Subject: Electronic 12-channel pipette with adjustable tip spacing

Hello,

Our screening labs carry samples between 96-well plates (wells 9 mm apart) and 384-well plates (4.5 mm apart), and do much of it one tip at a time. We need a cordless, hand-held electronic 12-channel pipette for 12.5 µL whose tips can be set to any equal spacing from 4.5 to 9 mm in one hand movement of 3 to 10 N. Users switch between two spacings all day, so it must find both again and hold them against a 30 N pull. Every tip's seat should be within 0.5 mm of its place at any spacing.

Volume should be settable in steps of 0.01 µL or finer, with at least 2 µL of blow-out. A full transfer, blow-out included, may take 10 seconds. One charge should last 150 transfers. Our adapter gives 9 V through a 3.5 x 1.35 mm plug.

It must take our disposable tips: 31 mm long, with a collar 4.4 mm across and 6 mm high. The mouth is 3.41 mm across in a gripping band 0.6 mm deep, and behind it the bore tapers by 0.07 mm per mm. They seat 5 mm deep, take about 9 N each to push on and 6 N to strip, and a heavy hand puts 20 N on each. Ejecting all twelve should need no more than 45 N from a finger, and starting a fill no more than 6 N.

At its closest spacing and without tips it must store in a space 230 mm high, 150 mm long and 50 mm wide. It should weigh under 350 g. The outside is wiped with 70% ethanol. Whatever the sample's air passes through must come out for the autoclave, 20 minutes at 121 °C.

We expect to take 2,000 a year and aim at a works cost of 240 euros.

Kind regards

## Design

**Twelve wells, two pitches**

From 4.5 to 9 mm, eleven gaps grow by 4.5 mm each, so the last tip moves 49.5 mm against the first. The heavy load is mounting: twelve tips at 20 N put 240 N into whatever carries the row. Stripping all twelve at once takes 72 N, too much for a finger without leverage.

The first choice is where the pump sits. A cylinder over each tip gives the shortest air path, but twelve pumps then slide with the tips, under a drive beam at least 99 mm long that must push evenly at any spacing. I put one compact pump in the handle instead and join it to the tips with silicone hoses, 0.5 mm bore and 1 mm outside. The price is air: the longest hose, 103 mm, holds 20 µL (0.196 mm² x 103 mm), so each channel needs calibrating by weight.

**The pump**

Twelve 1.2 mm stainless pistons have 1.13 mm² each, so 11.05 mm of travel gives 12.5 µL. A 3 mm piston would need only 1.8 mm, but with a 0.5 mm lead and 200 motor steps a turn, each step would move 0.018 µL, over the limit. At 1.2 mm a step is 0.0028 µL. Another 2.5 mm below zero blows out 2.8 µL.

Each piston runs through a stationary O-ring. The 1 mm cord sits in a 2.95 mm pocket round the piston, which leaves 0.875 mm and squeezes it 12.5%. The block has two rows of six bores, 1.9 mm wide and 18.5 mm deep. I mill it from PEI plate: the bores are nearly ten diameters deep, where long thin mould cores could wander, and the O-ring pockets are held in place to 0.02 mm.

One 20 mm stepper turns a 3 x 0.5 lead screw. A 28 mm motor would widen the 29 mm handle and, at roughly 110 g against 58 g, use up the whole mass allowance. The screw's collar takes the thrust between washers under the cap, and a square end slides in the coupling, so within the working stroke the motor carries no thrust. Two springs on the guide pins push the piston plate up with 5 to 10 N together and keep the nut on one flank.

PEEK, PEI, stainless, FKM and silicone all stand 121 °C, which settles the air path's materials.

**Keeping eleven gaps equal**

A plate with fanned slots could spread the row. At 45° its most slanted slot is 49.5 mm high and the plate moves as far again, so it sweeps about 99 mm, close to half the permitted height. A second motor would make setting easy, but the cost aim rules it out. The user pulls a knob instead, and crossed links share the movement.

The toe fitting is fixed, and a rod draws the last one. Links 10.06 mm between end pivots, the diagonal of 4.5 by 9, put parallel neighbours 4.025 mm apart at both end spacings. I make them 3.98 mm wide. They then all but touch at both ends, and pivot play cannot gather in one gap.

The links are stamped from 0.46 mm stainless, with 2 mm running holes reamed for 1.995 mm ground shoulders. Pins and holes are paired by size, because 0.01 mm of play in every pivot could put a middle tip 0.7 mm off near 5 mm spacing. The fittings are moulded PEEK, 4.4 mm long in the row, which leaves 0.1 mm between them at 4.5 mm. Only the waist that runs on the track is milled, because its flanks need ±0.01 mm.

The track is 3 mm aluminium, PTFE-coated, held along one edge by the housing and along the other by forks in the cover. The longest free span between forks is 32 mm. With tips at 4.5 mm and 20 N each, that side carries 2.2 N/mm. The bending moment is 284 N mm on a strip 3.7 mm wide, or 51 MPa, far below the alloy's yield of about 275 MPa.

Two O-rings stretched on the 3 mm rod give the knob its drag and hold the spacing. An indicator follows the last fitting along a window and meets two stop buttons. Springs hold the buttons in teeth 1.1 mm apart, so a stop is set in steps of 0.1 mm of spacing.

**Getting tips on and off**

The cone is 3.1 mm at its end and widens 0.07 mm per mm. Five millimetres up it measures 3.45 mm, 0.04 mm more than the tip's band. The band lets go after 0.04 / 0.07 = 0.57 mm.

An aluminium comb with a 3.9 mm slot catches 0.25 mm of each collar on both sides, at any spacing. Steps 0.6 mm deep in its underside make one group of tips wait until the other is free. At both end spacings the groups are six and six, or 36 N. Two bell cranks turn 9 mm of finger travel into 4 mm of comb. That makes 16 N at the finger, plus about 5 N for the return spring, and friction brings it to an estimated 29 N.

**Shells, hand and power**

Housing and cover are moulded PC-ABS with 2 mm walls. At 2,000 a year the moulds pay, since ribs, screw bosses, bearings and seats come with the shell. The handle leans 19.5°. A red ABS ring clips round it, holds the shells together at the top and forms the finger hook.

A console carries display, board and a one-piece silicone keypad, which leaves few gaps for ethanol. Two 2.4 V, 210 mAh NiMH sticks, 41 mm long, lie in a drawer too short for AAA cells, so nobody can put throwaway ones on charge. Motor, batteries, display, switches, socket, O-rings and screws are bought.

**Building it**

1. The window with its stops goes into the housing, then the socket, driver board and trigger.
2. The pump is built on the bench and laid between its ribs.
3. Fittings go onto the track, then links with their paired pins, rod and drag rings. The track is pressed in and the hoses connected.
4. Comb, cranks and ejector trigger follow, then cover, three screws, ring and knob.
5. The console is plugged in and closed, and the battery drawer pushed home. Each unit is leak-tested and calibrated by weighing.

**Against the brief**

- Spacing 4.5 to 9 mm: met, 49.5 mm of rod travel.
- Moving force 3 to 10 N: estimated 5 N, to be tested, as it depends on dry rubber friction.
- Finding two spacings again: met in 0.1 mm steps; 4.5 and 9 mm both fall on teeth (49.5 / 1.1 = 45). Missed for a spacing halfway between steps: the last tip stands 0.05 x 11 = 0.55 mm off its place, over the 0.5 mm allowed. Finer teeth would still add to the seat errors below, so each stop needs a screw for fine adjustment between teeth; the model has none yet.
- Holding 30 N: missed in one direction. Each stop only blocks movement past it, where about twelve teeth share the 30 N at some 6 MPa, to be tested. Back toward the other stop only the drag rings hold, with about 5 N. Before release the rod needs a lock that holds 30 N both ways at either stop and that the hand frees as it takes the knob, so that setting stays one movement; its release force and the room for it have to be worked out. The model has no such lock yet.
- Seats within 0.5 mm: narrowly missed. With all 0.005 mm of pivot play on one side I estimate 0.1 mm at 9 mm spacing, 0.25 mm at 6 mm and about 0.35 mm near 5 mm. Tilt at the seat adds 0.03 / 4.4 x 10 = 0.07 mm. A middle tip also takes half of the play at the row's ends: 0.05 mm at the toe fitting's fork, 0.1 mm at the last fitting in the indicator's slot and 0.05 mm in the stop's teeth. That makes 0.35 + 0.07 + 0.2 / 2 = 0.52 mm. Before release the indicator's slot needs crush ribs that take up its 0.1 mm, which brings the sum to 0.35 + 0.07 + 0.1 / 2 = 0.47 mm; the model has no such ribs yet. Only 0.03 mm is then left for errors in the links' hole spacing, so this isn't shown until their tolerance is worked out and the seats are measured near 5 mm spacing. Play on the track can also tilt a tip and move its point by 0.25 mm (0.03 / 4.4 x 37). Pairing the pins costs sorting and may add drag at the knob.
- 12.5 µL, step and blow-out: met by geometry, at 12.5, 0.0028 (limit 0.01) and 2.8 µL (at least 2). The seals may lose 0.1 to 0.25 µL on reversal, to be measured.
- Transfer in 10 s: to be tested. Filling at 5 mm/s and dispensing at 2.5 mm/s takes 2.2 + 5.4 + 0.5 = 8.1 s.
- 150 transfers: to be tested. The batteries hold 3,630 J; at 2 W for 8.1 s that is about 220.
- Adapter: the plug fits the 3.5 x 1.35 mm socket; charging from 9 V is to be tested.
- Tips and 20 N each: the cone fits and the track holds by calculation; seating is to be tested.
- Ejecting at 45 N: to be tested. Between the end spacings up to eight tips can fall in one group, which raises the estimate to about 37 N. The comb's step is only 0.03 mm deeper than the band's 0.57 mm of grip, so unevenly seated tips can make the groups overlap and raise it further; a deeper step must keep them apart. Cranks and slide must stay greased.
- Starting at 6 N: 4.5 N at full press by calculation, with the finger near the trigger's lower end, 15.5 mm from the hinge. At mid-trigger, 7.75 mm from it, that becomes 9 N: missed. The trigger needs a softer spring, still to be chosen and tested.
- Size: met, about 202 x 134 x 44 mm in a space of 230 x 150 x 50 mm.
- Mass: met by estimate, about 300 g against 350 g.
- Ethanol: to be tested.
- Autoclave: to be tested. The materials suit, but pump and manifold come out only with the case opened, so this is a service job. Whether the labs can work that way is open and has to be asked.
- Cost: not costed; parts, moulds and assembly have yet to be priced against the 240 euros. One motor, hand-set spacing and bought standard parts serve it.

The hoses are my main worry. I estimate that nine of them bend tighter than 3 mm somewhere in the travel, the tightest to 1.6 mm. Their lengths must be tried over the whole spread on the first unit, and any hose that kinks needs a guide to widen its bend.

design.py (build123d, millimetres) builds the pieces and their assembly, and ends with product, the parts list, where each made piece names the folder of its shop programs. Its other words: bodies: what moves as one, the first standing still; joins: how the copies of a body hold; joints: a tree, each at 0 in the pose drawn; after: joints that move first; stops: copies that meet at the end of a range; loops: pins that close a linkage; couples: gears, screws, belts and cables; followers: pushed along until they touch; springs: their two ends; cables: drawn only; order: each copy with the way it comes from, and how far; show: about six seconds of the product at work; along: threaded on before the wire is fixed; pushed: stays until it is moved on; limbs: a latch, tab or flap that bends as part of its piece; yearly: how many are made in a year; spec: the ratings, loads, sizes and flows of such a product; harnesses: wires and cables with their ends, holds and runs, cut to length; tolerances: datums, sizes and fits that matter, by piece. Part 1 of 3:

FILE: design.py
"""Electronic 12-channel pipette, 12.5 microlitres, with a tip pitch that slides from 4.5 to 9 mm.

The body's frame has x up from the sole, y toward the toe and z toward the window; POSE lays it on its side.
In the handle, s runs up its back from the knee and n toward its front. In the head, h runs toward the nose and q out of the console.
"""
from functools import cache
from math import acos, asin, cos, degrees, hypot, radians, sin, sqrt, tan

from build123d import *


# Shells
WALL, DRAFT, FINE_DRAFT, EDGE_R = 2, 1, 0.6, 0.8
LEAN, FOOT_TAPER = 19.5, 4  # handle against the tips' axis; flanks of the foot
KNEE_X, KNEE_Y, TOE_Y, HEEL_R, HALF = 42.5, -2.8, 121, 7, 14.5
INSTEP_S, FRONT_N, CROWN_R = 16.5, 45, 26
RECESS_S, RECESS_N, RECESS_FLOOR_N = 59, 40, 35.5  # behind the ejector trigger
GROOVE_X, GROOVE_PITCH, GROOVES, GROOVE_R, GROOVE_DEEP, GROOVE_END_N = 91.5, 6.2, 4, 2.3, 0.8, 32.5
RING_X0, RING_X1, RING_END_N, RING_T, RING_SEAT = 115, 129.6, 39.3, 1.5, 0.5
RING_LIP_N, RING_LIP_S, RING_LIP = 35.5, (94.5, 102.5), 0.75
HOOK = [(115.1, 21.6), (118.5, 21.4), (121.5, 19), (124, 15.4), (126, 13.9), (127.5, 13.6), (128.8, 14), (129.5, 15)]  # x, y of its back
SEAM_X = 129.3  # where the cover ends under the ring
NUB_X, NUB_Y, NUB_D, NUB_H = 138, 69, 4.5, 4.5
DIVIDER_T, DIVIDER_Z = 0.5, -2.35
SHELL_SCREWS = [(11.5, 115.4, DIVIDER_Z), (17.5, 4.5, DIVIDER_Z), (121.5, 31.3, -2)]  # x, y, z at which the bosses meet
SHELL_BOSS_D, SHELL_PILOT_D, SHELL_PILOT_L, SHELL_SEAT = 5, 1.8, 9, 1.6

# Head
HEAD_S, HEAD_RISE, HEAD_HALF, NOSE_H, NOSE_R, CONSOLE_Q = 134.7, 14, 22, 79, 67, 6.3
CHIN_X, CHIN_Y, CHIN_RISE = 175, 118.5, 21  # lower edge of the head's sides
SOCKET_S, SOCKET_D, SOCKET_PITCH, SOCKET_FLANGE, HEAD_N = 117.8, 6, 0.5, 7, -0.15
SOCKET_L, SOCKET_TAGS, NUT_N, SOCKET_NUT = 7, 13, 2.5, (8, 2)
KEY_H, KEY_PITCH, KEY_Z, KEY_TOP = 24.2, 7.8, 11.8, 8
ENTER_H, ROCKER_H = 15.4, KEY_H + 1.5 * KEY_PITCH
KEYS = [(KEY_H + k * KEY_PITCH, z, 5, 8) for k in range(3) for z in (-KEY_Z, KEY_Z)] + [(ENTER_H, 0, 6.5, 12), (ROCKER_H, 0, 15, 7.5)]  # h, z, sizes
DISPLAY_H, DISPLAY_WINDOW, DISPLAY, DISPLAY_PINS, PIN_PITCH = 61, (13, 31), (19, 35, 4.2), 6, 2
BOARD_T, BEEPER = 1, (5, 5, 2.5)
BOARD_SCREWS, NOSE_SCREWS = [(ENTER_H + 0.6, 12.6), (47.2, 16)], (72.8, 15.2)  # h, +-z
BAY_H, BAY_SAG, BAY_HALF, LUG_T = 53, 9, 20.4, 2
THUMB_H, THUMB_R, THUMB_RIB = 72, (10.5, 13, 15.5), (1.2, 0.6)  # centre, radii and section of the ribs on the battery box
CELL_D, CELL_L, CELL_H, CELL_Z, CELL_Q = 10.5, 41, 29.5, 5.5, -6.2  # sticks of two 1/3 AAA cells; the tray is too short for an AAA
TRAY_HALF, TRAY_FLOOR_Q, TRAY_T = 13, -11.6, 1.2
CATCH_H, CATCH, CATCH_ANGLE, TONGUE_HALF = 44, 0.9, 62, 2.2
BRIDGE = (23.2, 7.5, 0.91)
CONTACT_T, CONTACT_TAB, CONTACT_TABS_H, CONTACT_H = BRIDGE[2], 1.2, (22.6, 25.4), 25
SMALL_HOLE, CONTACT_HOLE, KEY_SWITCH_H, KEY_GAP, KEY_CLICK = 1.9, 1.7, 2.5, 0.25, 0.15
KEY_SWITCH, KEY_BUTTON = (3.2, 4.2, 1.8), (2.1, 2.9, 1.3)  # PTS810

# Manifold
CHANNELS, PITCH, PITCH_MAX, FIRST_Y = 12, 4.5, 9, 110
STROKE = (CHANNELS - 1) * (PITCH_MAX - PITCH)
ROW = [FIRST_Y - k * PITCH for k in range(CHANNELS)]
CONE_D, CONE_TAPER, CONE_L, CONE_X = 3.1, 0.07, 8, -7  # tip cone 10
TIP_L, TIP_COLLAR, TIP_SEAT, TIP_WALL = 31, (4.4, 6), 5, 0.35  # tip 10, with a collar slim enough for 4.5 mm pitch
TIP_BAND, TIP_PRESS, TIP_PLAY = 0.6, 0.04, 0.02  # a band in its mouth grips and seals, and the taper below only guides
TIP_NECK, TIP_END, TIP_X = (1.4, 13), (0.9, 0.4), CONE_X + TIP_SEAT  # bore and depth of its neck; outside and bore of its end
TRACK_X, TRACK_T, TRACK_Y, TRACK_Z, TRACK_SLOT = 2.2, 3, (5, 118.5), (-5.8, 8.5), 4.2
TRACK_TOP, WAIST_PLAY, CRUSH = TRACK_X + TRACK_T, 0.06, 0.08  # the track's coat takes up half of a fitting's play; crush ribs grip the track
FORKS_Y, FORK_W, FORK_PITCH, FORK_X, FORK_Z = (30, 54, 78), 2, 3.4, (1, 8.2), -4.75  # three forks of the cover at each place
FITTING_L, FITTING_HALF, FITTING_TOP, LUG_W, LUG_Z, TAIL_L = 4.4, 2.9, 10, 1.6, 4.2, 7
BORE_STEP_X, THROAT_D = 6, 0.5  # the bore narrows to a shoulder for the nipple
NIPPLE_D, NIPPLE_BORE, NIPPLE_L, NIPPLE_IN, NIPPLE_HOLE = 0.7, 0.4, 7, 2.8, 0.75  # 22 gauge tube
HOSE_D, BARB_D, BARB_NECK, BARB_L = 1, 0.66, 0.6, 1.2  # for silicone hose 0.5 x 1
LINK_L, LINK_T, LINK_HOLE, LINK_Z, LINK_GAP = hypot(PITCH, PITCH_MAX), 0.46, 2, -3.2, 0.03
LINK_W = PITCH * PITCH_MAX / LINK_L - 0.045  # neighbours all but meet at both pitches, so that the pivots' play cannot gather in one gap
PIVOT_D = LINK_HOLE - 0.005  # ground shoulders run in reamed holes, paired by size
PIVOT_X, PIVOT_HEAD, TENON_D, PIVOT_IN, SET_HEAD = 8.1, (2.8, 0.4), 1.6, 2, (2.2, 0.3)
PIVOT_SHOULDER, RIVET_SHOULDER = 2 * LINK_T + 3 * LINK_GAP, LINK_T + 2 * LINK_GAP
HOSE_L, HOSE_STEP, HOSE_X = 103, 2.9, 27  # the longest, how much shorter each next one is, and where they run
LINK_RISE = sqrt(LINK_L**2 - PITCH**2)
ROD_D, ROD_X, ROD_Z, ROD_END_Y = 3, 9.2, 1.6, -6.5
ROD_IN, ROD_PIN, ROD_PIN_AT, ROD_BOSS, ROD_PLAY = 4.9, (1, 5), 3.2, 2.6, 0.1  # its socket and cross pin in the end fitting
ROD_PIN_HOLE = ROD_PIN[0] + 0.05
DRAG_BORE, DRAG_Y = 2.5, 1.9  # two O-rings that are stretched on the rod give the knob its force and keep the pitch
ROD_L = ROW[-1] - TAIL_L - ROD_END_Y
KNOB_D, KNOB_NECK, KNOB_L, KNOB_RIM, KNOB_Y = 12.5, 5.5, 8, 6.3, -4
KNOB_SCREW_D, KNOB_TAP, KNOB_SEAT = 1.6, 4.8, 1.4

# Window, across from its centre line and outward from the flank
WINDOW_X, FRAME_U, FRAME_Y, FRAME_H = 12.8, (-7.3, 8.7), (7, 104), 1.1
SLOT_HALF, SLOT_Y, SLOT_FLOOR_Y = 3.7, (11.3, 99.7), 82.8
WELL_HALF, WELL_DEEP, WELL_WALL, WELL_STEP, RAIL_T, RAIL_SLOT, SHOE_T = 5.1, 3.95, 1.15, 0.4, 1.2, 4.8, 1
TABS_Y, TAB_L, SKID_HALF, SKID_Y = (14, 47, 80), 3, 4, 9  # tabs that place the rail, and the indicator's skids under it
MARK_Y, MARKS = 72.7, 10
TEETH, TEETH_BEHIND, TOOTH_PITCH, TOOTH_H, TOOTH_W = 64, 54, 1.1, 0.5, -0.5
INDICATOR_L, BUTTON_L, BUTTON_TOP, BUTTON_PRESS, WIDE_STOP_TEETH = 3.6, 8.2, 3.3, 0.9, 11
WING_HALF, WING_W = WELL_HALF - WELL_STEP - 0.1, TOOTH_W - TOOTH_H - 1
STOP_OFFSET = (INDICATOR_L + BUTTON_L) / 2
WIDE_STOP_SET = WIDE_STOP_TEETH * TOOTH_PITCH  # short of the 9 mark
STOP_Y = {"Narrow": MARK_Y + STOP_OFFSET, "Wide": MARK_Y - STROKE + WIDE_STOP_SET - STOP_OFFSET}

# Ejector
PAD_S, PAD_N, PAD_HALF, PAD_WALL, FLANGE_N = 55.5, (44.5, 54.3), 10, 1.8, 63
EJECT_STROKE, COMB_STROKE = PAD_N[0] - RECESS_FLOOR_N, 4
SLIDE_S, SLIDE_N, SLIDE_HALF = (12.7, 14.3), (45, 98), 10.6
WEB_S, WEB_Z, NOTCH_S, RUNNER_N, RUNNER_Z = 0.5, (-9.5, -7.7), 7.2, 112, -5.2
CRANK_S, CRANKS_N, CRANK_Z, CRANK_LONG, CRANK_LEAN = -1.3, (48, 103), (-9.45, -7.55), 11.3, 12  # two bell cranks carry the comb
CRANK_HUB, CRANK_TIP, CRANK_PIN, STUD_D = 6.6, 5, 3, 3.5
CRANK_SWING = CRANK_LEAN + degrees(asin(EJECT_STROKE / CRANK_LONG - sin(radians(CRANK_LEAN))))
CRANK_SHORT = COMB_STROKE / 2 / sin(radians(CRANK_SWING / 2))
LONG_ARM, SHORT_ARM = Vector(CRANK_LONG, 0).rotate(Axis.Z, LEAN + CRANK_LEAN), Vector(0, -CRANK_SHORT).rotate(Axis.Z, CRANK_SWING / 2)
EJECT_SPRING_S, EJECT_SPRING_Z, EJECT_SPRING_N, SPRING_GUIDE_L = 9, 5.5, (56, 77), 11.4
COMB_T, COMB_X, COMB_HALF, COMB_Y, COMB_WEB_Y, COMB_SLOT = 1.55, -1, 7.4, (4.5, 116.5), (13, 109.5), 3.9
COMB_TOP, COMB_BEAD, COMB_R, COMB_WINDOW = 31, (3, 4.3), 1.7, (12.4, 11.6)
COMB_SLOT_Y = (ROW[-1] - STROKE - 0.3, FIRST_Y + 0.7)
COMB_STEPS_Y, COMB_STEP_W, COMB_STEP = ((27, 49), (74, 96.5)), 6.2, 0.6  # the tips come off six and six at both end pitches

# Pump
AXIS_N, BLOCK_S, BLOCK, BLOCK_R, CAP_T = 19.5, 5, (27, 20, 22), 4, 2.5
PISTON_D, PISTON_L, PISTON_HEAD, BORE_D, BORE_DEEP = 1.2, 23, (2.1, 0.6), 1.9, 18.5
BORES = [((k % 6 - 2.5) * 3.8, 6.5 if k < 6 else -6.5) for k in range(CHANNELS)]
SEAL_CORD, SEAL_POCKET, SEAL_DEEP, SEAL_LEAD = 1, 2.95, 1.1, 3.3  # 12.5% squeeze in a gland that is 85% full; floor and cap keep the ring from rolling with the piston
CAP_SCREWS, GUIDE_N, GUIDE_D, GUIDE_L, GUIDE_IN = [(n, z) for n in (-6.4, 6.4) for z in (-2.3, 2.3)], 10.3, 2, 45, 20
SPRING_POCKET = (4.3, 13)  # a spring on each guide pin keeps nut and collar on one flank, with more force than the seals drag
SCREW_D, SCREW_PITCH, SCREW_BLANK, COLLAR, JOURNAL_L, TANG, TANG_L, WASHER_T, THRUST_D = 3, 0.5, 2.7, (5.8, 1), 3, 2.1, 4, 0.5, 7.2
END_PLAY, PISTON_FLOAT, HEAD_PLAY = 0.15, 0.4, 0.03  # under the screw's collar; of a piston across its axis, and along it
CAP_TAP, GUIDE_HOLE, JOURNAL_D, THRUST_DEEP = 6.3, GUIDE_D + 0.05, SCREW_BLANK + 0.1, COLLAR[1] + 2 * WASHER_T + END_PLAY
FILL_STROKE, BLOW_OUT, OVERTRAVEL = 11.05, 2.5, 0.8  # 11.05 mm x the piston's area is 12.5 microlitres; the hard stops lie the overtravel beyond
LOWEST, HIGHEST = -BLOW_OUT - OVERTRAVEL, FILL_STROKE + OVERTRAVEL
PLATE_T, BACKPLATE, NUT_H, PLATE_SCREW_Z, FLAG_Z, FLAG_H = 0.91, (26, 17.4, 4), 5.5, 3.9, 4, 35
CAP_S = BLOCK_S + BLOCK[2]
PLATE_S = CAP_S + CAP_T + 1.6 - LOWEST  # above the cap screws' heads
COUPLING_S = PLATE_S + PLATE_T + NUT_H + HIGHEST
COUPLING_D, COUPLING_L, COUPLING_WEB, COUPLING_SQUARE, SET_SCREW_D, SET_SCREW_AT = 9, 11.5, 4.2, TANG + 0.08, 2.5, 8
MOTOR_S, MOTOR, MOTOR_HOLES, MOTOR_PILOT, SHAFT_D, SHAFT_L, SHAFT_FLAT = 67, (20, 28), 16, (15, 1.5), 4, 10, 1.5  # NEMA 8
MOTOR_PLATE, MOTOR_PLATE_R = (22.4, 24, 1.9), 5

# Pipetting trigger and driver board
TRIGGER_S, TRIGGER_CREST, TRIGGER_HALF, TRIGGER_WALL = (84.5, 106), (53, 47.2), 6.5, 1.5
HINGE_S, HINGE_N, HINGE_D, HINGE_L, TRIGGER_SWING = 103, 40.5, 2, 20, 8
TRIGGER_SPRING_S, TRIGGER_SPRING_N, SWITCH_S, SWITCH_H, SWITCH_TRAVEL = 88.5, (37.3, 47.5), 95.2, 4.3, 0.9
PLUNGER_D, TRIGGER_STOP_N = 2.4, HINGE_N - (HINGE_S - TRIGGER_S[0]) * sin(radians(TRIGGER_SWING))
DRIVER_S, DRIVER_N, DRIVER_HALF, FLEX_Z = (62, 102), 35, 12.2, -3
FLEX = ["VBAT", "GND", "AIN1", "AIN2", "BIN2", "BIN1", "WAKE", "TRIGGER", "ZERO", "GND"]  # the cable between the boards
FLEX_L, FLEX_LOOP = 95, [(134, 34), (132, 27), (116, 24), (118, 18), (127, 14), (131, 6)]  # lies in an S, and lets the console lift 45 mm

# Coil springs: wire, outside, active coils, free length, fitted length
SPRINGS = {
    "Ejector spring": (0.5, 5, 13, 28, EJECT_SPRING_N[1] - EJECT_SPRING_N[0]),
    "Trigger spring": (0.4, 4, 7, 14, TRIGGER_SPRING_N[1] - TRIGGER_SPRING_N[0]),
    "Stop spring": (0.4, 3.4, 4, 6.8, 5.1),
    "Piston spring": (0.4, 4, 32, 50, PLATE_S - CAP_S + SPRING_POCKET[1]),
    "Battery spring": (0.35, 3.5, 5, 6.3, CELL_H - CONTACT_H),
}


def half(x):
    """Half the thickness of the foot at x."""
    return HALF - (KNEE_X - x) * tan(radians(FOOT_TAPER))


def back(x):
    """y of the back at x."""
    return KNEE_Y + (x - KNEE_X) * (tan(radians(LEAN)) if x > KNEE_X else KNEE_Y / KNEE_X)


GRIP = Plane((KNEE_X, KNEE_Y, 0), x_dir=(cos(radians(LEAN)), sin(radians(LEAN)), 0), z_dir=(0, 0, 1))  # s, n, z
ACROSS = Plane(GRIP.origin, x_dir=GRIP.y_dir, z_dir=GRIP.x_dir)  # n, z, s
FRONT = Plane(GRIP.origin, x_dir=GRIP.z_dir, z_dir=GRIP.y_dir)  # z, s, n
PUMP = Plane(GRIP.from_local_coords((0, AXIS_N)), x_dir=GRIP.y_dir, z_dir=GRIP.x_dir)  # n from its axis, z, s
HEAD = Plane(GRIP.from_local_coords((HEAD_S, HEAD_N)), x_dir=(sin(radians(HEAD_RISE)), cos(radians(HEAD_RISE)), 0), z_dir=(cos(radians(HEAD_RISE)), -sin(radians(HEAD_RISE)), 0))  # h, z, q
WINDOW = Plane((WINDOW_X, 0, half(WINDOW_X)), x_dir=(cos(radians(FOOT_TAPER)), 0, sin(radians(FOOT_TAPER))), z_dir=(-sin(radians(FOOT_TAPER)), 0, cos(radians(FOOT_TAPER))))
SIDE = Plane(HEAD.origin, x_dir=HEAD.x_dir, z_dir=(0, 0, -1))  # h, q, -z
POSE = Pos(0, 0, 11.5) * Rot(0, -FOOT_TAPER, 0)
SKEW = radians(LEAN + HEAD_RISE)  # between the handle and the console's normal


def grip(s, n):
    """x, y of a place in the handle."""
    return tuple(GRIP.from_local_coords((s, n)))[:2]


def instep(y, s=INSTEP_S):
    """x, y of the place at y on a line parallel to the instep."""
    return KNEE_X + (s - (y - KNEE_Y) * sin(radians(LEAN))) / cos(radians(LEAN)), y


def prism(points, z0, z1, draft=0, on=Plane.XY, r=0):
    """A polygon drawn at z0 and extruded to z1; it narrows on the way by the draft, and r rounds its corners."""
    with BuildPart() as part:
        with BuildSketch(on.offset(z0)):
            Polygon(*points, align=None)
        extrude(amount=abs(z1 - z0), dir=on.z_dir * (1 if z1 > z0 else -1), taper=draft)
        if r:
            fillet([e for e in part.edges() if abs((e % 0).dot(on.z_dir)) > 0.5], r)
    return part.part


def bar(x0, x1, y0, y1, z0, z1, draft=0, on=Plane.XY, r=0):
    x0, x1, y0, y1 = *sorted((x0, x1)), *sorted((y0, y1))
    return prism([(x0, y0), (x1, y0), (x1, y1), (x0, y1)], z0, z1, draft, on, r)


def peg(x, y, d, z0, z1, draft=0, on=Plane.XY):
    """A round of diameter d at z0 that runs to z1, and narrows on the way by the draft."""
    foot, length = Plane(on.from_local_coords((x, y, z0)), z_dir=on.z_dir * (1 if z1 > z0 else -1)), abs(z1 - z0)
    return Solid.make_cone(d / 2, d / 2 - length * tan(radians(draft)), length, foot) if draft else Solid.make_cylinder(d / 2, length, foot)


def flipped(shape):
    return shape.mirror(Plane.XY)


def d_section(on, rear, reach, width, end, flare=0):
    """A half ellipse from rear, reach long and +-width wide, with straight sides to end."""
    x = rear + reach
    with BuildSketch(on) as section:
        with BuildLine():
            Bezier((x, -width), (x - 2 * reach, -width), (x - 2 * reach, width), (x, width), weights=[3, 1, 1, 3])
            Polyline((x, width), (end, width + flare), (end, -width - flare), (x, -width))
        make_face()
    return section.sketch.face()


def lofted(*sections, ruled=True):
    return Solid.make_loft([face.outer_wire() for face in sections], ruled)


# ---------------------------------------------------------------- Shells
def flank_section(x, inset, reach=None):
    slant = inset / cos(radians(LEAN))
    return d_section(Plane.YZ.offset(x), back(x) + slant, (reach or HALF) - slant, min(half(x), HALF) - inset, TOE_Y + 10)


@cache
def flanks(inset):
    """Sides and round back of foot and handle."""
    return lofted(flank_section(-1, inset, HEEL_R), flank_section(KNEE_X, inset), flank_section(185, inset))


def crown(inset):
    """What lies before the handle's crowned front."""
    return bar(RECESS_FLOOR_N - 4, 70, -25, 25, RECESS_S - 10, 200, on=ACROSS) - peg(FRONT_N - CROWN_R, 0, 2 * (CROWN_R - inset), 0, 210, on=ACROSS)


@cache
def boot(inset):
    """The window side of foot and handle, inset from the skin; the room inside reaches past the parting."""
    step = [(INSTEP_S, RECESS_FLOOR_N), (RECESS_S, RECESS_FLOOR_N), (RECESS_S, FRONT_N + 1)] if inset >= WALL / 2 else [(INSTEP_S, RECESS_N), (RECESS_S - 1.5, RECESS_N), (RECESS_S + 3.5, FRONT_N + 1)]
    with BuildPart() as body:
        with BuildSketch(Plane.XY.offset(-1 if inset >= WALL / 2 else 0)) as side:
            Polygon((0, -10), grip(0, -10), grip(150, -10), grip(150, FRONT_N + 1), *[grip(*p) for p in step[::-1]], instep(TOE_Y), (0, TOE_Y), align=None)
            if inset:
                offset(amount=-inset, kind=Kind.INTERSECTION)
            else:
                fillet(side.vertices().filter_by(lambda v: v.X < 85 and 0 < v.Y < 55 or v.Y > 100), 1.5)
        extrude(amount=HALF + 3, taper=DRAFT)
        add(flanks(inset), mode=Mode.INTERSECT)
        add(crown(inset), mode=Mode.SUBTRACT)
        if not inset:
            flats = body.faces().filter_by(lambda f: f.normal_at().Z > 0.99)
            fillet([e for f in flats for e in f.edges() if e.center().X < 160 and e.center().Y > back(e.center().X) + HALF + 3 and abs(e.center().X - KNEE_X) > 0.1], EDGE_R)
    return body.part


def head_section(q, inset=0.0):
    return d_section(HEAD.offset(q), q * tan(SKEW) + inset / cos(SKEW), (HEAD_HALF - inset) / cos(SKEW), HEAD_HALF - inset, NOSE_H + 10)


def nose(inset, q0, q1, draft=0):
    return peg(NOSE_H - NOSE_R, 0, 2 * (NOSE_R - inset), q0, q1, draft, HEAD)


@cache
def chin(inset):
    """What lies above the head's underside: flat under the nose, and ever more of a V toward the back."""
    sections = []
    for y, slope in ((20, 0.85), (86, 0.02), (140, 0.02)):
        x = CHIN_X + (y - CHIN_Y) * tan(radians(CHIN_RISE)) + inset * hypot(1.07, slope)
        sections.append(Face(Wire.make_polygon([(x - slope * HEAD_HALF, y, 0), (x + slope * 3, y, HEAD_HALF + 3), (230, y, HEAD_HALF + 3), (230, y, -HEAD_HALF - 3), (x + slope * 3, y, -HEAD_HALF - 3)])))
    return lofted(*sections) & bar(RING_X1 + 2.5 + inset, 240, 0, 150, -30, 30)


@cache
def head():
    return lofted(head_section(-48), head_section(0)) & chin(0) & nose(0, -50, 5)


@cache
def head_room(into=0.0):
    """Head and neck inside, which widen toward the console; into: how far it reaches into the walls."""
    neck = lofted(flank_section(SEAM_X - 2, 2.7 - into), flank_section(185, 2.1 - into)) & peg(FRONT_N - CROWN_R, 0, 2 * (CROWN_R - 2.6 + into), 70, 160, -FINE_DRAFT, ACROSS)
    room = (lofted(head_section(-48, 2.5 - into), head_section(2, 1.8 - into)) & chin(WALL - into)) + ((neck & bar(-60, 60, -30, 30, -70, -6, on=HEAD)) - cover_zone(both=True))
    seat = [(SOCKET_S + s, NUT_N - s * tan(radians(FINE_DRAFT)) - into) for s in (5, -40)]  # a flat for the socket's nut
    return room - prism([(seat[1][0], -2), (seat[0][0], -2), *seat], -4.8, 4.8, on=GRIP)


def cover_zone(gap=0.0, both=False):
    """The cover's share of the shell."""
    top = 30 if both else 0
    return prism([(-20, -30), (SEAM_X - gap + 30 * tan(radians(DRAFT)), -30), (SEAM_X - gap - top * tan(radians(DRAFT)), top), (-20, top)], -140, 30, on=Plane.XZ)


def bay(gap, q0, q1):
    """Outline of the battery box in the underside of the nose."""
    with BuildPart() as part:
        with BuildSketch(HEAD.offset(q0)):
            with BuildLine():
                arc = ThreePointArc((BAY_H + BAY_SAG + gap, BAY_HALF - gap), (BAY_H + gap, 0), (BAY_H + BAY_SAG + gap, gap - BAY_HALF))
                Polyline(arc @ 1, (NOSE_H + 9, gap - BAY_HALF - 0.35), (NOSE_H + 9, BAY_HALF - gap + 0.35), arc @ 0)
            make_face()
        extrude(amount=q1 - q0)
    return part.part


def groove(x):
    """One finger groove, from the flank round the back."""
    r, y, end, turn = HALF + GROOVE_R - GROOVE_DEEP, back(x) + HALF, ring_end(x, GROOVE_END_N - RING_END_N)[1], 75
    with BuildPart() as cutter:
        with BuildSketch(Plane.XZ.offset(-y)):
            with Locations((x, r)):
                Circle(GROOVE_R)
        revolve(axis=Axis((0, y, 0), (1, 0, 0)), revolution_arc=turn)
        add(peg(x, r, 2 * GROOVE_R, -y, -end, on=Plane.XZ))
        with Locations(Location((x, end, r), (90, 0, 0)), Location((x, y - r * sin(radians(turn)), r * cos(radians(turn))), (90 + turn, 0, 0))):
            Sphere(GROOVE_R)
    return cutter.part


def rib(s0, s1, n0, n1, z, on=GRIP):
    """A rib that stands on the window side's wall and ends at z."""
    return bar(s0, s1, n0, n1, z, HALF, -FINE_DRAFT, on)


def rounded_bar(size, r, s0, s1, gap=0.0):
    return bar(-size[0] / 2 - gap, size[0] / 2 + gap, -size[1] / 2 - gap, size[1] / 2 + gap, s0, s1, on=PUMP, r=r + gap)


def openings():
    """Notches in the rim that both shells share, for the window side."""
    with BuildPart() as sole:
        with BuildSketch(Plane.YZ.offset(-1)):
            add(d_section(Plane.XY, COMB_Y[0] - 0.65, COMB_HALF + 0.2, COMB_HALF + 0.2, COMB_Y[1] + 0.35))
        extrude(amount=WALL + 1.18)
        add(bar(-5, 5, -5, COMB_Y[1] + 0.35, -1, 12, DRAFT), mode=Mode.INTERSECT)
    return [
        sole.part,
        bar(INSTEP_S - WALL - 0.5, INSTEP_S + 0.5, RECESS_FLOOR_N - 0.05, FLANGE_N + 5, -2, PAD_HALF + 0.2, on=GRIP) & peg(FLANGE_N + 0.2 - 26, 0, 52, 0, 30, on=ACROSS),
        bar(TRIGGER_S[0] - 1.1, TRIGGER_S[1] + 5, HINGE_N, FRONT_N + 3, -2, TRIGGER_HALF + 0.3, DRAFT, GRIP) & cover_zone(both=True),
    ]


def recess():
    """The hollow that the ejector trigger is drawn into."""
    return bar(INSTEP_S + 0.1, RECESS_S - 2, RECESS_FLOOR_N - 0.2, FRONT_N + 3, -2, HALF - 2.2, DRAFT, GRIP)


def lip_groove(more=0.0):
    """Takes the ring's lip."""
    return bar(RING_LIP_S[0] - 0.3 - more, RING_LIP_S[1] + 0.3 + more, RING_LIP_N - 0.1 - more, RING_LIP_N + 2 + more, HALF - RING_SEAT - RING_LIP - 0.1 - more, HALF + 1, on=GRIP)


@cache
def half_shell():
    """What housing and cover share, for the window side: skin, grooves, the ring's seat, and the seats of pump, board and triggers."""
    with BuildPart() as ribs:
        for s in (BLOCK_S + 12, CAP_S - 3):
            add(rib(s, s + 1.2, 0, RECESS_FLOOR_N, 3))
        add(rounded_bar(BLOCK, BLOCK_R, 0, CAP_S + 5, 0.1), mode=Mode.SUBTRACT)
        for s in (BLOCK_S - 1.3, CAP_S + CAP_T + 0.1):
            add(rib(s, s + 1.2, 0, RECESS_FLOOR_N, BLOCK[1] / 2 - 1))
        add(rib(MOTOR_S - MOTOR_PLATE[2] - 1.3, MOTOR_S + 1.3, 0, AXIS_N + 11.5, MOTOR[0] / 2 + 0.3))
        add(rounded_bar(MOTOR_PLATE, MOTOR_PLATE_R, MOTOR_S - MOTOR_PLATE[2] - 0.1, MOTOR_S + 0.1, 0.1), mode=Mode.SUBTRACT)
        add(rib(DRIVER_S[0] - 1.2, DRIVER_S[0] + 18, DRIVER_N - 1.3, DRIVER_N + BOARD_T + 1.3, DRIVER_HALF - 1.2))
        add(rib(DRIVER_S[1] - 8, DRIVER_S[1] + 1.2, DRIVER_N - 1.3, FRONT_N, DRIVER_HALF - 1.2))
        add(rib(TRIGGER_S[0] - 3.5, TRIGGER_SPRING_S + 3.2, DRIVER_N + BOARD_T + 0.25, TRIGGER_STOP_N - 0.02, TRIGGER_HALF - 2))  # stops the trigger
        add(peg(HINGE_S, HINGE_N, 4.4, TRIGGER_HALF + 0.2, HALF, -DRAFT, GRIP))
        add(bar(DRIVER_S[0] - 0.1, DRIVER_S[1] + 0.1, DRIVER_N - 0.1, DRIVER_N + BOARD_T + 0.1, 0, DRIVER_HALF + 0.1, on=GRIP), mode=Mode.SUBTRACT)
        add(rib(SLIDE_S[0] - 1.4, SLIDE_S[0] - 0.2, SLIDE_N[0] - EJECT_STROKE, SLIDE_N[1] - 4, SLIDE_HALF - 1))
        add(flanks(WALL / 2), mode=Mode.INTERSECT)
        add(boot(WALL / 2), mode=Mode.INTERSECT)
    with BuildPart() as shell:
        add(boot(0))
        add([groove(GROOVE_X + k * GROOVE_PITCH) for k in range(GROOVES)], mode=Mode.SUBTRACT)
        add(prism([(RING_X0, 0), (RING_X1, 0), ring_end(RING_X1, 0.2), ring_end(RING_X0, 0.2)], -1, HALF + 1, -DRAFT / 2) - flanks(RING_SEAT), mode=Mode.SUBTRACT)
        add(peg(NUB_X, NUB_Y, NUB_D, HALF - 0.5, HALF + 1.5, 18))
        add(peg(NUB_X, NUB_Y, NUB_D - 2, HALF + 1.5, HALF + NUB_H, 8))
        add(boot(WALL) & cover_zone(both=True), mode=Mode.SUBTRACT)
        add(ribs.part)
        add([*openings(), recess(), lip_groove(), peg(HINGE_S, HINGE_N, HINGE_D + 0.05, 0, HINGE_L / 2 + 0.15, on=GRIP)], mode=Mode.SUBTRACT)
        add(bar(-70, 100, -30, 30, -8, 40, on=HEAD), mode=Mode.SUBTRACT)
    return shell.part


def ring_end(x, more=0.0):
    return x, back(x) + (RING_END_N + more) / cos(radians(LEAN))


def lips(gap):
    """The tongue along the housing's rim, or with a gap its rebate in the cover."""
    outer, inner, deep = 1.1 - gap, WALL + 4 * gap, -1.2 - gap
    heel = [(x, back(x)) for x in (ROD_X + 4 - gap, KNEE_X, RING_X0 - 2 + gap)]
    return [
        prism([(x, y + outer * 1.06) for x, y in heel] + [(x, y + inner * 1.06) for x, y in heel[::-1]], 0, deep),
        bar(INSTEP_S - inner, INSTEP_S - outer, FLANGE_N + 3 - gap, 118 + gap, 0, deep, on=GRIP),
        bar(RECESS_S + 5 - gap, TRIGGER_S[0] - 4 + gap, FRONT_N - inner, FRONT_N - outer, 0, deep, on=GRIP),
    ]


def window_opening():
    return bar(WINDOW_X - WELL_HALF - WELL_WALL - 0.1, WINDOW_X + WELL_HALF + WELL_WALL + 0.3, SLOT_Y[0] - WELL_WALL - 0.1, SLOT_Y[1] + WELL_WALL + 0.1, 6.5, HALF)


def rod_notch():
    """The rod's bearing in the heel; the cover's rim closes it."""
    r = ROD_D / 2 + ROD_PLAY
    return bar(ROD_X - r, ROD_X + r, -3, 5, -1, ROD_Z) + peg(ROD_X, ROD_Z, 2 * r, -5, 3, on=Plane.XZ)


def drag_pocket():
    r, wide = ROD_D / 2 + SEAL_CORD, SEAL_CORD + 0.05
    return [bar(ROD_X - r, ROD_X + r, DRAG_Y - wide, DRAG_Y + wide, 0, z, FINE_DRAFT) for z in (ROD_Z + r, ROD_Z - r)]


def moulded_housing():
    track_top = TRACK_TOP + 0.04
    with BuildPart() as inside:
        add(rib(track_top, track_top + 1.15, 0, TOE_Y, LUG_Z + 0.4, Plane.XY))  # bears the track when tips are pressed on
        for y in (TRACK_Y[0] + 6, *FORKS_Y, FIRST_Y - 14, FIRST_Y + 4):
            add(rib(0.5, track_top + 0.2, y - 0.6, y + 0.6, TRACK_Z[1] + 0.05, Plane.XY))
            add(prism([(1.5, COMB_HALF + 0.25), (TRACK_X - 0.1, COMB_HALF + 0.25), (TRACK_X + CRUSH, COMB_HALF + 0.6), (TRACK_X + CRUSH, HALF), (1.5, HALF)], -y - 0.4, 0.4 - y, on=Plane.XZ))  # crush rib
        add(rib(0.5, track_top + 0.2, 0, TRACK_Y[0] - 0.2, 5.5, Plane.XY))
        add(rib(ROD_X - 3.5, ROD_X + 3.5, 0, DRAG_Y + 1.9, 0, Plane.XY))  # holds the drag rings
        add(rib(track_top + 1, FITTING_TOP, FIRST_Y - 2.1, FIRST_Y + 2.1, FITTING_HALF + 0.2, Plane.XY))  # fork that fixes the toe fitting
        add(bar(0, FITTING_TOP + 1, FIRST_Y - LUG_W / 2 - 0.05, FIRST_Y + LUG_W / 2 + 0.05, 0, LUG_Z + 0.2), mode=Mode.SUBTRACT)
        add(rib(EJECT_SPRING_S - 3.9, SLIDE_S[0] - 0.2, EJECT_SPRING_N[0] - 2, EJECT_SPRING_N[0] + 1.5, EJECT_SPRING_Z - 2.8))
        add(bar(EJECT_SPRING_S - 2.6, EJECT_SPRING_S + 2.6, EJECT_SPRING_N[0], EJECT_SPRING_N[0] + 3, 0, EJECT_SPRING_Z + 2.6, on=GRIP), mode=Mode.SUBTRACT)
        add(rib(TRIGGER_S[0], TRIGGER_SPRING_S + 3.3, TRIGGER_SPRING_N[0] - 0.95, TRIGGER_SPRING_N[0] + 0.45, -2.5))  # seat of the trigger's spring
        add(bar(TRIGGER_SPRING_S - 2.1, TRIGGER_SPRING_S + 2.1, TRIGGER_SPRING_N[0], FRONT_N, -3, 2.1, on=GRIP), mode=Mode.SUBTRACT)
        for x, y, z in SHELL_SCREWS:
            add(peg(x, y, SHELL_BOSS_D - 0.4, z, HALF, -FINE_DRAFT))
        add(flanks(WALL / 2), mode=Mode.INTERSECT)
        add(bar(0.5, SEAM_X, -5, TOE_Y - 1, -HALF, HALF), mode=Mode.INTERSECT)
    with BuildPart() as housing:
        add(half_shell())
        add(flipped(half_shell()) - cover_zone())
        add(head())
        add([head_room(), bay(0, -30, -LUG_T)], mode=Mode.SUBTRACT)
        for side in (-1, 1):  # lugs for the console's screws
            rear, front = NOSE_SCREWS[0] - 3.4, NOSE_SCREWS[0] + 2.2
            add(prism([(rear, -LUG_T), (front, -LUG_T), (front, 0), (rear + LUG_T * tan(SKEW + 0.02), 0)], -side * (TRAY_HALF + 0.2), -side * (HEAD_HALF - 1), on=SIDE))
            add(bar(NOSE_SCREWS[0] - 1, NOSE_H, side * (NOSE_SCREWS[1] - 0.95), side * (NOSE_SCREWS[1] + 0.95), 1, -LUG_T - 1, on=HEAD), mode=Mode.SUBTRACT)
        add(catch_and_rails())
        add([inside.part, *lips(0)])
        add([window_opening(), rod_notch(), *drag_pocket()], mode=Mode.SUBTRACT)
        add([peg(x, y, SHELL_PILOT_D, z, z + SHELL_PILOT_L, 0.5) for x, y, z in SHELL_SCREWS], mode=Mode.SUBTRACT)
    return housing.part


def make_housing():
    with BuildPart() as housing:
        add(moulded_housing())
        with Locations(FRONT.location * Location((0, SOCKET_S, HEAD_N), (180, 0, 0))):
            CounterSinkHole(SOCKET_D / 2 + 0.05, SOCKET_FLANGE / 2 + 0.05, 5, 90)
    return housing.part


def catch_and_rails():
    """On the head's floor: the ridge that the battery box snaps behind, and a rail under each wall of its tray."""
    top, deep, end = TRAY_FLOOR_Q - TRAY_T - 0.05, 3.4, BAY_H + 2
    catch = prism([(CATCH_H, top), (CATCH_H - deep / tan(radians(CATCH_ANGLE)), top - deep), (CATCH_H + 2.2, top - deep), (CATCH_H + 1.2, top)], -TONGUE_HALF - 0.4, TONGUE_HALF + 0.4, on=SIDE)
    rail = [(CATCH_H, top), (CATCH_H - deep * tan(SKEW + 0.04), top - deep), (end, top - 1.8), (end, top)]
    return [catch, *[prism(rail, side * (TRAY_HALF - 1.7), side * (TRAY_HALF - 0.4), on=SIDE) for side in (-1, 1)]]


def screw_seat(x, y, z):
    return z - (DIVIDER_T if x < KNEE_X else 0) - SHELL_SEAT


def fork(y, top=FORK_X[1]):
    """Takes the track's edge, with a lead-in, and bears it when tips are pressed on."""
    low, high, floor = TRACK_X - 0.03, TRACK_TOP + 0.02, TRACK_Z[0] - 0.05
    mouth = [(low - 0.6, FORK_Z + 0.2), (low, FORK_Z - 0.4), (low, floor), (high, floor), (high, FORK_Z - 0.15), (high + 0.35, FORK_Z + 0.2)]
    return bar(FORK_X[0], top, y - FORK_W / 2, y + FORK_W / 2, FORK_Z, -HALF, -FINE_DRAFT) - prism(mouth, -y - FORK_W, FORK_W - y, on=Plane.XZ)


def make_cover():
    with BuildPart() as inside:
        for y in [y + k * FORK_PITCH for y in FORKS_Y for k in (-1, 0, 1)]:
            add(fork(y))
            add(bar(FORK_X[1] - 1, min(22, instep(y, WEB_S - 1)[0]), y - 0.6, y + 0.6, CRANK_Z[1], -HALF, -FINE_DRAFT))  # braces the fork and guides the comb
        add([fork(COMB_WEB_Y[0] - 2.5), fork(SHELL_SCREWS[0][1], SHELL_SCREWS[0][0])])
        for n in CRANKS_N:  # studs of the cranks
            add([peg(CRANK_S, n, STUD_D + 1.2, CRANK_Z[0] - 0.1, -HALF, -DRAFT, GRIP), peg(CRANK_S, n, STUD_D, CRANK_Z[1] - 0.5, -HALF, on=GRIP), peg(CRANK_S, n, STUD_D, CRANK_Z[1] - 0.5, CRANK_Z[1], 45, GRIP)])
        for x, y, z in SHELL_SCREWS:
            add(peg(x, y, SHELL_BOSS_D + 1.4, screw_seat(x, y, z) + SHELL_SEAT, -HALF, -FINE_DRAFT))
        x, y, z = SHELL_SCREWS[0]
        add(bar(x - 2.2, x + 2.2, y, TOE_Y, z - DIVIDER_T, -HALF, -FINE_DRAFT))  # ties the boss to the toe
        add(flipped(boot(WALL / 2)), mode=Mode.INTERSECT)
    with BuildPart() as cover:
        add(flipped(half_shell()) & cover_zone(0.1))
        add(flipped(boot(WALL - 0.1) + openings()[-1].moved(GRIP.location * Pos(1, 0) * GRIP.location.inverse())) & bar(SEAM_X - 0.6, SEAM_X + 1, 0, 80, -HALF, 1), mode=Mode.SUBTRACT)  # open toward the neck
        add(inside.part)
        add([*lips(0.15), *drag_pocket()], mode=Mode.SUBTRACT)
        for x, y, z in SHELL_SCREWS:
            add([peg(x, y, 4.4, screw_seat(x, y, z), -HALF - 1, -DRAFT), peg(x, y, 2.4, z + 1, -HALF)], mode=Mode.SUBTRACT)
    return cover.part


def hook_body(inset):
    sections = [d_section(Plane.YZ.offset(x), y + inset, back(x) + HALF - y - inset, HALF - RING_SEAT + RING_T + 0.1 - inset - (RING_X1 - x) * 0.014, 80) for x, y in HOOK]
    return lofted(*sections, ruled=False)


def hook_hollow():
    """Cores the hook out from inside the ring, square to the handle."""
    rows = [(-10.4, 85.4, 1.1, 3.5), (-6.5, 85.9, 2.1, 7), (-1.5, 86.2, 3.6, 10.2), (5, 87, 4.5, 11.2), (60, 87, 5.3, 12)]  # n, s, half sizes
    sections = []
    for n, s, high, wide in rows:
        with BuildSketch(FRONT.offset(n)) as section:
            with Locations((0, s)):
                RectangleRounded(2 * wide, 2 * high, 0.9 * high)
        sections.append(section.sketch.face())
    return lofted(*sections)


def ring_bore():
    return lofted(flank_section(RING_X0 - 1, RING_SEAT - 0.25), flank_section(RING_X1 + 1, RING_SEAT - 0.04))


def make_ring():
    with BuildPart() as ring:
        add(hook_body(0))
        add([ring_bore(), hook_hollow()], mode=Mode.SUBTRACT)
        add(prism([ring_end(RING_X0 - 1, -0.2), ring_end(RING_X1 + 1), (RING_X1 + 1, 90), (RING_X0 - 1, 90)], -20, 20), mode=Mode.SUBTRACT)
        lip = prism([(RING_LIP_N, HALF), (RING_LIP_N, HALF - RING_SEAT - RING_LIP), (RING_LIP_N + 0.5, HALF - RING_SEAT - RING_LIP), (RING_LIP_N + 2.2, HALF)], *RING_LIP_S, 0.5, ACROSS)
        add([lip, flipped(lip)])
    return ring.part


# ---------------------------------------------------------------- Head, drawn in h, z, q
def console_section(q, inset):
    inset += q * tan(radians(DRAFT))
    return d_section(Plane.XY.offset(q), q * tan(SKEW) + inset / cos(SKEW), (HEAD_HALF - inset) / cos(SKEW), HEAD_HALF - inset, NOSE_H + 10)


def console_body(inset, q0, q1):
    return lofted(console_section(q0, inset), console_section(q1, inset)) & peg(NOSE_H - NOSE_R, 0, 2 * (NOSE_R - inset), -2, 10, DRAFT)


def key(h, z, long, wide, q0, q1, more=0.0):
    return bar(h - long / 2 - more, h + long / 2 + more, z - wide / 2 - more, z + wide / 2 + more, q0, q1, r=min(long, wide) / 2 + more - 0.05)


def key_switches():
    """One under each key, and one under each end of the rocker."""
    return [(h, z) for h, z, _, _ in KEYS[:-1]] + [(ROCKER_H + side * KEY_PITCH / 2, 0) for side in (-1, 1)]


def head_screws():
    return [(h, side * z) for h, z in (*BOARD_SCREWS, NOSE_SCREWS) for side in (-1, 1)]


def console_hook():
    """Leans under the housing's back wall and holds the console's rear down."""
    back_of_it = console_body(1, 0.1, CONSOLE_Q - 1) + lofted(console_section(-3, 2), console_section(1, 2))
    return (back_of_it - lofted(console_section(-4, 3.2), console_section(CONSOLE_Q, 3.2))) & bar(-5, 14, -7, 7, -3, CONSOLE_Q, FINE_DRAFT)


def display_pocket():
    long, wide, thick = DISPLAY
    return Pos(DISPLAY_H, 0, BOARD_T) * plate((long + 0.25, wide + 0.25, thick + 0.1), 0)


def console_cuts():
    long, wide = DISPLAY_WINDOW
    return [
        display_pocket(),
        *[key(*k, CONSOLE_Q - WALL - 0.1, CONSOLE_Q + 1, 0.25) for k in KEYS],
        peg(KEY_H, 0, 1.5, CONSOLE_Q - WALL - 0.1, CONSOLE_Q + 1),
        bar(DISPLAY_H - long / 2, DISPLAY_H + long / 2, -wide / 2, wide / 2, BOARD_T + DISPLAY[2], CONSOLE_Q + 1, -8),
    ]


def make_console():
    with BuildPart() as console:
        add(console_body(0, 0.1, CONSOLE_Q))
        fillet(console.faces().sort_by(Axis.Z)[-1].edges(), 1)
        add(console_body(WALL, -1, CONSOLE_Q - WALL), mode=Mode.SUBTRACT)
        add(console_hook())
        add([peg(h, z, 3.6, BOARD_T, CONSOLE_Q - 1, -DRAFT) for h, z in head_screws()])
        add([peg(h, z, 1.45, 0, CONSOLE_Q - 1, FINE_DRAFT) for h, z in head_screws()], mode=Mode.SUBTRACT)
        add(console_cuts(), mode=Mode.SUBTRACT)
    return console.part

def make_keypad():
    top, web = CONSOLE_Q - WALL, 0.7
    with BuildPart() as pad:
        add(prism([(ENTER_H - 5.2, -7), (ENTER_H - 4.2, -8), (KEY_H - 4.4, -9), (KEY_H - 4.4, -16.5), (KEY_H, -18), (44.6, -18), (44.6, -13), (46, -12), (46, 12), (44.6, 13), (44.6, 18), (KEY_H, 18), (KEY_H - 4.4, 16.5), (KEY_H - 4.4, 9), (ENTER_H - 4.2, 8), (ENTER_H - 5.2, 7)], BOARD_T, top + 0.1))
        for h, z, long, wide in KEYS:  # each key hangs on a thin web over its switch
            add([Pos(h, z, q) * plate((long + 1.8, wide + 1.8, top - web - BOARD_T), 1.5) for q in (BOARD_T, top - 0.1)], mode=Mode.SUBTRACT)
        add(Pos(KEY_H, 0, BOARD_T) * plate((BEEPER[0] + 0.3, 15, top - web - BOARD_T), 1), mode=Mode.SUBTRACT)  # over the beeper and the contacts' tabs
        add(peg(KEY_H, 0, 1.5, 0, top + 1), mode=Mode.SUBTRACT)
        add([key(*k, top - web, KEY_TOP) for k in KEYS])
        add([peg(h, z, 3.4, BOARD_T, BOARD_T + KEY_SWITCH_H + KEY_GAP) for h, z in key_switches()], mode=Mode.SUBTRACT)
        fillet([e for f in pad.faces().group_by(Axis.Z)[-1] for e in f.edges()], 0.7)
    return pad.part


def make_key_switch():
    """The case round the snap dome, with four J leads."""
    long, wide, high = KEY_BUTTON
    with BuildPart() as switch:
        add(plate(KEY_SWITCH, 0.2))
        with GridLocations(2.15, KEY_SWITCH[1], 2, 2):
            Box(0.55, 0.4, 0.6, align=(Align.CENTER, Align.CENTER, Align.MIN))
        add(key(0, 0, long, wide, KEY_SWITCH_H - high - KEY_CLICK, KEY_SWITCH_H, 0.05), mode=Mode.SUBTRACT)
    return switch.part


def make_key_button():
    long, wide, high = KEY_BUTTON
    with BuildPart() as button:
        add(key(0, 0, long, wide, KEY_SWITCH_H - high, KEY_SWITCH_H))
        fillet(button.faces().sort_by(Axis.Z)[-1].edges(), 0.6)
    return button.part


def display_pins():
    return [(DISPLAY_H - DISPLAY[0] / 2 - 0.9, (k - (DISPLAY_PINS - 1) / 2) * PIN_PITCH) for k in range(DISPLAY_PINS)]


def make_display():
    long, wide, thick = DISPLAY
    with BuildPart() as display:
        add(bar(DISPLAY_H - long / 2, DISPLAY_H + long / 2, -wide / 2, wide / 2, BOARD_T, BOARD_T + thick))
        for h, z in display_pins():
            add(bar(h - 0.5, h + 1.5, z - 0.3, z + 0.3, BOARD_T, BOARD_T + 0.3))  # flat leads
    return display.part


def make_beeper():
    with BuildPart() as beeper:
        add(plate(BEEPER, 0.5))
        add(peg(0, 0, 0.8, BEEPER[2] - 0.5, BEEPER[2]), mode=Mode.SUBTRACT)
    return beeper.part


def main_board_outline():
    right = [(6.2, 5), (8.5, 10), (12.5, 14.5), (18.5, 17.8), (26, 19.3), (73.7, 19.3), (75, 15), (76.3, 6)]
    return [(h, -z) for h, z in right] + right[::-1]


def contact_tabs():
    return [(h, z) for z in (CELL_Z, -CELL_Z) for h in CONTACT_TABS_H]


def make_main_board():
    with BuildPart() as board:
        add(prism(main_board_outline(), 0, BOARD_T))
        for places, d in ((head_screws(), SMALL_HOLE), (contact_tabs(), CONTACT_HOLE)):
            with Locations(*places):
                Cylinder(d / 2, 2 * BOARD_T, mode=Mode.SUBTRACT)
    return board.part


def thumb_ribs():
    wide, high = THUMB_RIB
    with BuildPart() as ribs:
        with BuildSketch(Plane.XY.offset(TRAY_FLOOR_Q - TRAY_T)):
            with Locations((THUMB_H, 0)):
                for r in THUMB_R:
                    SlotArc(Edge.make_circle(r, start_angle=145, end_angle=215), wide)
        extrude(amount=-5)
        add(chin(-high).moved(HEAD.location.inverse()), mode=Mode.INTERSECT)
    return ribs.part


def make_battery_box():
    """A drawer whose floor and end wall close the nose."""
    rear, end, under, top = CELL_H - 1.6, CELL_H + CELL_L, TRAY_FLOOR_Q - TRAY_T, -0.15
    with BuildPart() as box:
        add((bay(0.15, -20, top) & chin(0)).moved(HEAD.location.inverse()))
        add(peg(NOSE_H - NOSE_R, 0, 2 * NOSE_R, under, -30, FINE_DRAFT) + peg(NOSE_H - NOSE_R, 0, 2 * NOSE_R, under, 1, FINE_DRAFT), mode=Mode.INTERSECT)
        add(peg(NOSE_H - NOSE_R, 0, 2 * NOSE_R - 3.4, TRAY_FLOOR_Q, 1, -FINE_DRAFT), mode=Mode.SUBTRACT)
        add([bar(60, NOSE_SCREWS[0] + 2.4, side * TRAY_HALF, side * HEAD_HALF, -LUG_T - 1.7, 1) for side in (-1, 1)], mode=Mode.SUBTRACT)
        add([bar(60, NOSE_H, side * (BAY_HALF - 0.8), side * HEAD_HALF, -LUG_T - 0.15, 1) for side in (-1, 1)], mode=Mode.SUBTRACT)
        add([bar(rear, end, -TRAY_HALF, TRAY_HALF, TRAY_FLOOR_Q, under, -FINE_DRAFT), thumb_ribs()])
        add((bay(1.7, -20, 0) & chin(WALL)).moved(HEAD.location.inverse()) & bar(0, end - 2, 1.9 - TRAY_HALF, TRAY_HALF - 1.9, -20, 0), mode=Mode.SUBTRACT)
        add([bar(rear, NOSE_H - 2, side * (TRAY_HALF - 1.9), side * TRAY_HALF, TRAY_FLOOR_Q, top, FINE_DRAFT) for side in (-1, 1)])
        add(bar(rear, rear + 1.2, 1 - TRAY_HALF, TRAY_HALF - 1, TRAY_FLOOR_Q, TRAY_FLOOR_Q + 2.8, FINE_DRAFT))
        add([bar(end + 0.5, NOSE_H - 1.5, z - 0.6, z + 0.6, TRAY_FLOOR_Q, -2.5, FINE_DRAFT) for z in (-CELL_Z, CELL_Z)])
        add(bar(end, end + BRIDGE[2], 0.2 - BRIDGE[0] / 2, BRIDGE[0] / 2 - 0.2, CELL_Q - BRIDGE[1] / 2, 1, -FINE_DRAFT), mode=Mode.SUBTRACT)  # the bridge's barbs bite into its ends
        add(bar(CATCH_H - 4, BAY_H - 0.5, -TONGUE_HALF - 1, TONGUE_HALF + 1, under - 1, TRAY_FLOOR_Q + 1), mode=Mode.SUBTRACT)
        add(bar(CATCH_H - 3, BAY_H - 0.5, -TONGUE_HALF, TONGUE_HALF, under, TRAY_FLOOR_Q))  # tongue with the barb
        add(prism([(CATCH_H - 3, under), (CATCH_H - 0.9, under - CATCH), (CATCH_H - CATCH / tan(radians(CATCH_ANGLE)), under - CATCH), (CATCH_H, under)], -TONGUE_HALF, TONGUE_HALF, on=Plane.XZ))
    return box.part


def make_bridge():
    with BuildPart() as bridge:
        with BuildSketch():
            RectangleRounded(BRIDGE[0] - 0.4, BRIDGE[1], 0.5)
            Trapezoid(BRIDGE[0], 1.5, 75, rotation=180)  # barbs
        extrude(amount=BRIDGE[2])
    return bridge.part


def make_contact():
    """A post on edge, drawn in h and q: two tabs through the board, and a finger for the battery's spring."""
    rear, front = CONTACT_TABS_H[0] - 1, CONTACT_TABS_H[1] + 1
    with BuildPart() as contact:
        with BuildSketch():
            Polygon((rear, 0), (rear + 1, CELL_Q - 2.2), (CONTACT_H, CELL_Q - 2.2), (CONTACT_H, CELL_Q + 3), (front, -1.5), (front, 0), align=None)
            with Locations((CONTACT_H, CELL_Q)):
                Rectangle(3, 2.5)
            with Locations(*[(h, 0) for h in CONTACT_TABS_H]):
                Rectangle(CONTACT_TAB, 2 * (BOARD_T + 0.6))
        extrude(amount=CONTACT_T)
    return contact.part


def make_battery():
    with BuildPart() as cell:
        add([peg(0, 0, CELL_D, 0, CELL_L - 1), peg(0, 0, 3.7, CELL_L - 1, CELL_L)])
    return cell.part


def make_socket():
    """Barrel socket for a 3.5 x 1.35 plug; its countersunk flange ends at z = 0."""
    with BuildPart() as socket:
        add([peg(0, 0, SOCKET_FLANGE, 0, 0.6, 45), peg(0, 0, SOCKET_D, 0, SOCKET_L), peg(0, 0, 5.2, SOCKET_L, SOCKET_TAGS - 3)])
        add(peg(0, 0, 3.7, 0, 9), mode=Mode.SUBTRACT)
        add([peg(0, 0, 1.3, 2.5, 9), *[bar(x - 0.15, x + 0.15, -0.8, 0.8, SOCKET_TAGS - 3, SOCKET_TAGS) for x in (-1.5, 1.5)]])
    return socket.part


def make_socket_nut():
    with BuildPart() as nut:
        with BuildSketch():
            RegularPolygon(SOCKET_NUT[0] / 2, 6, major_radius=False)
            Circle(SOCKET_D / 2, mode=Mode.SUBTRACT)
        extrude(amount=SOCKET_NUT[1])
    return nut.part
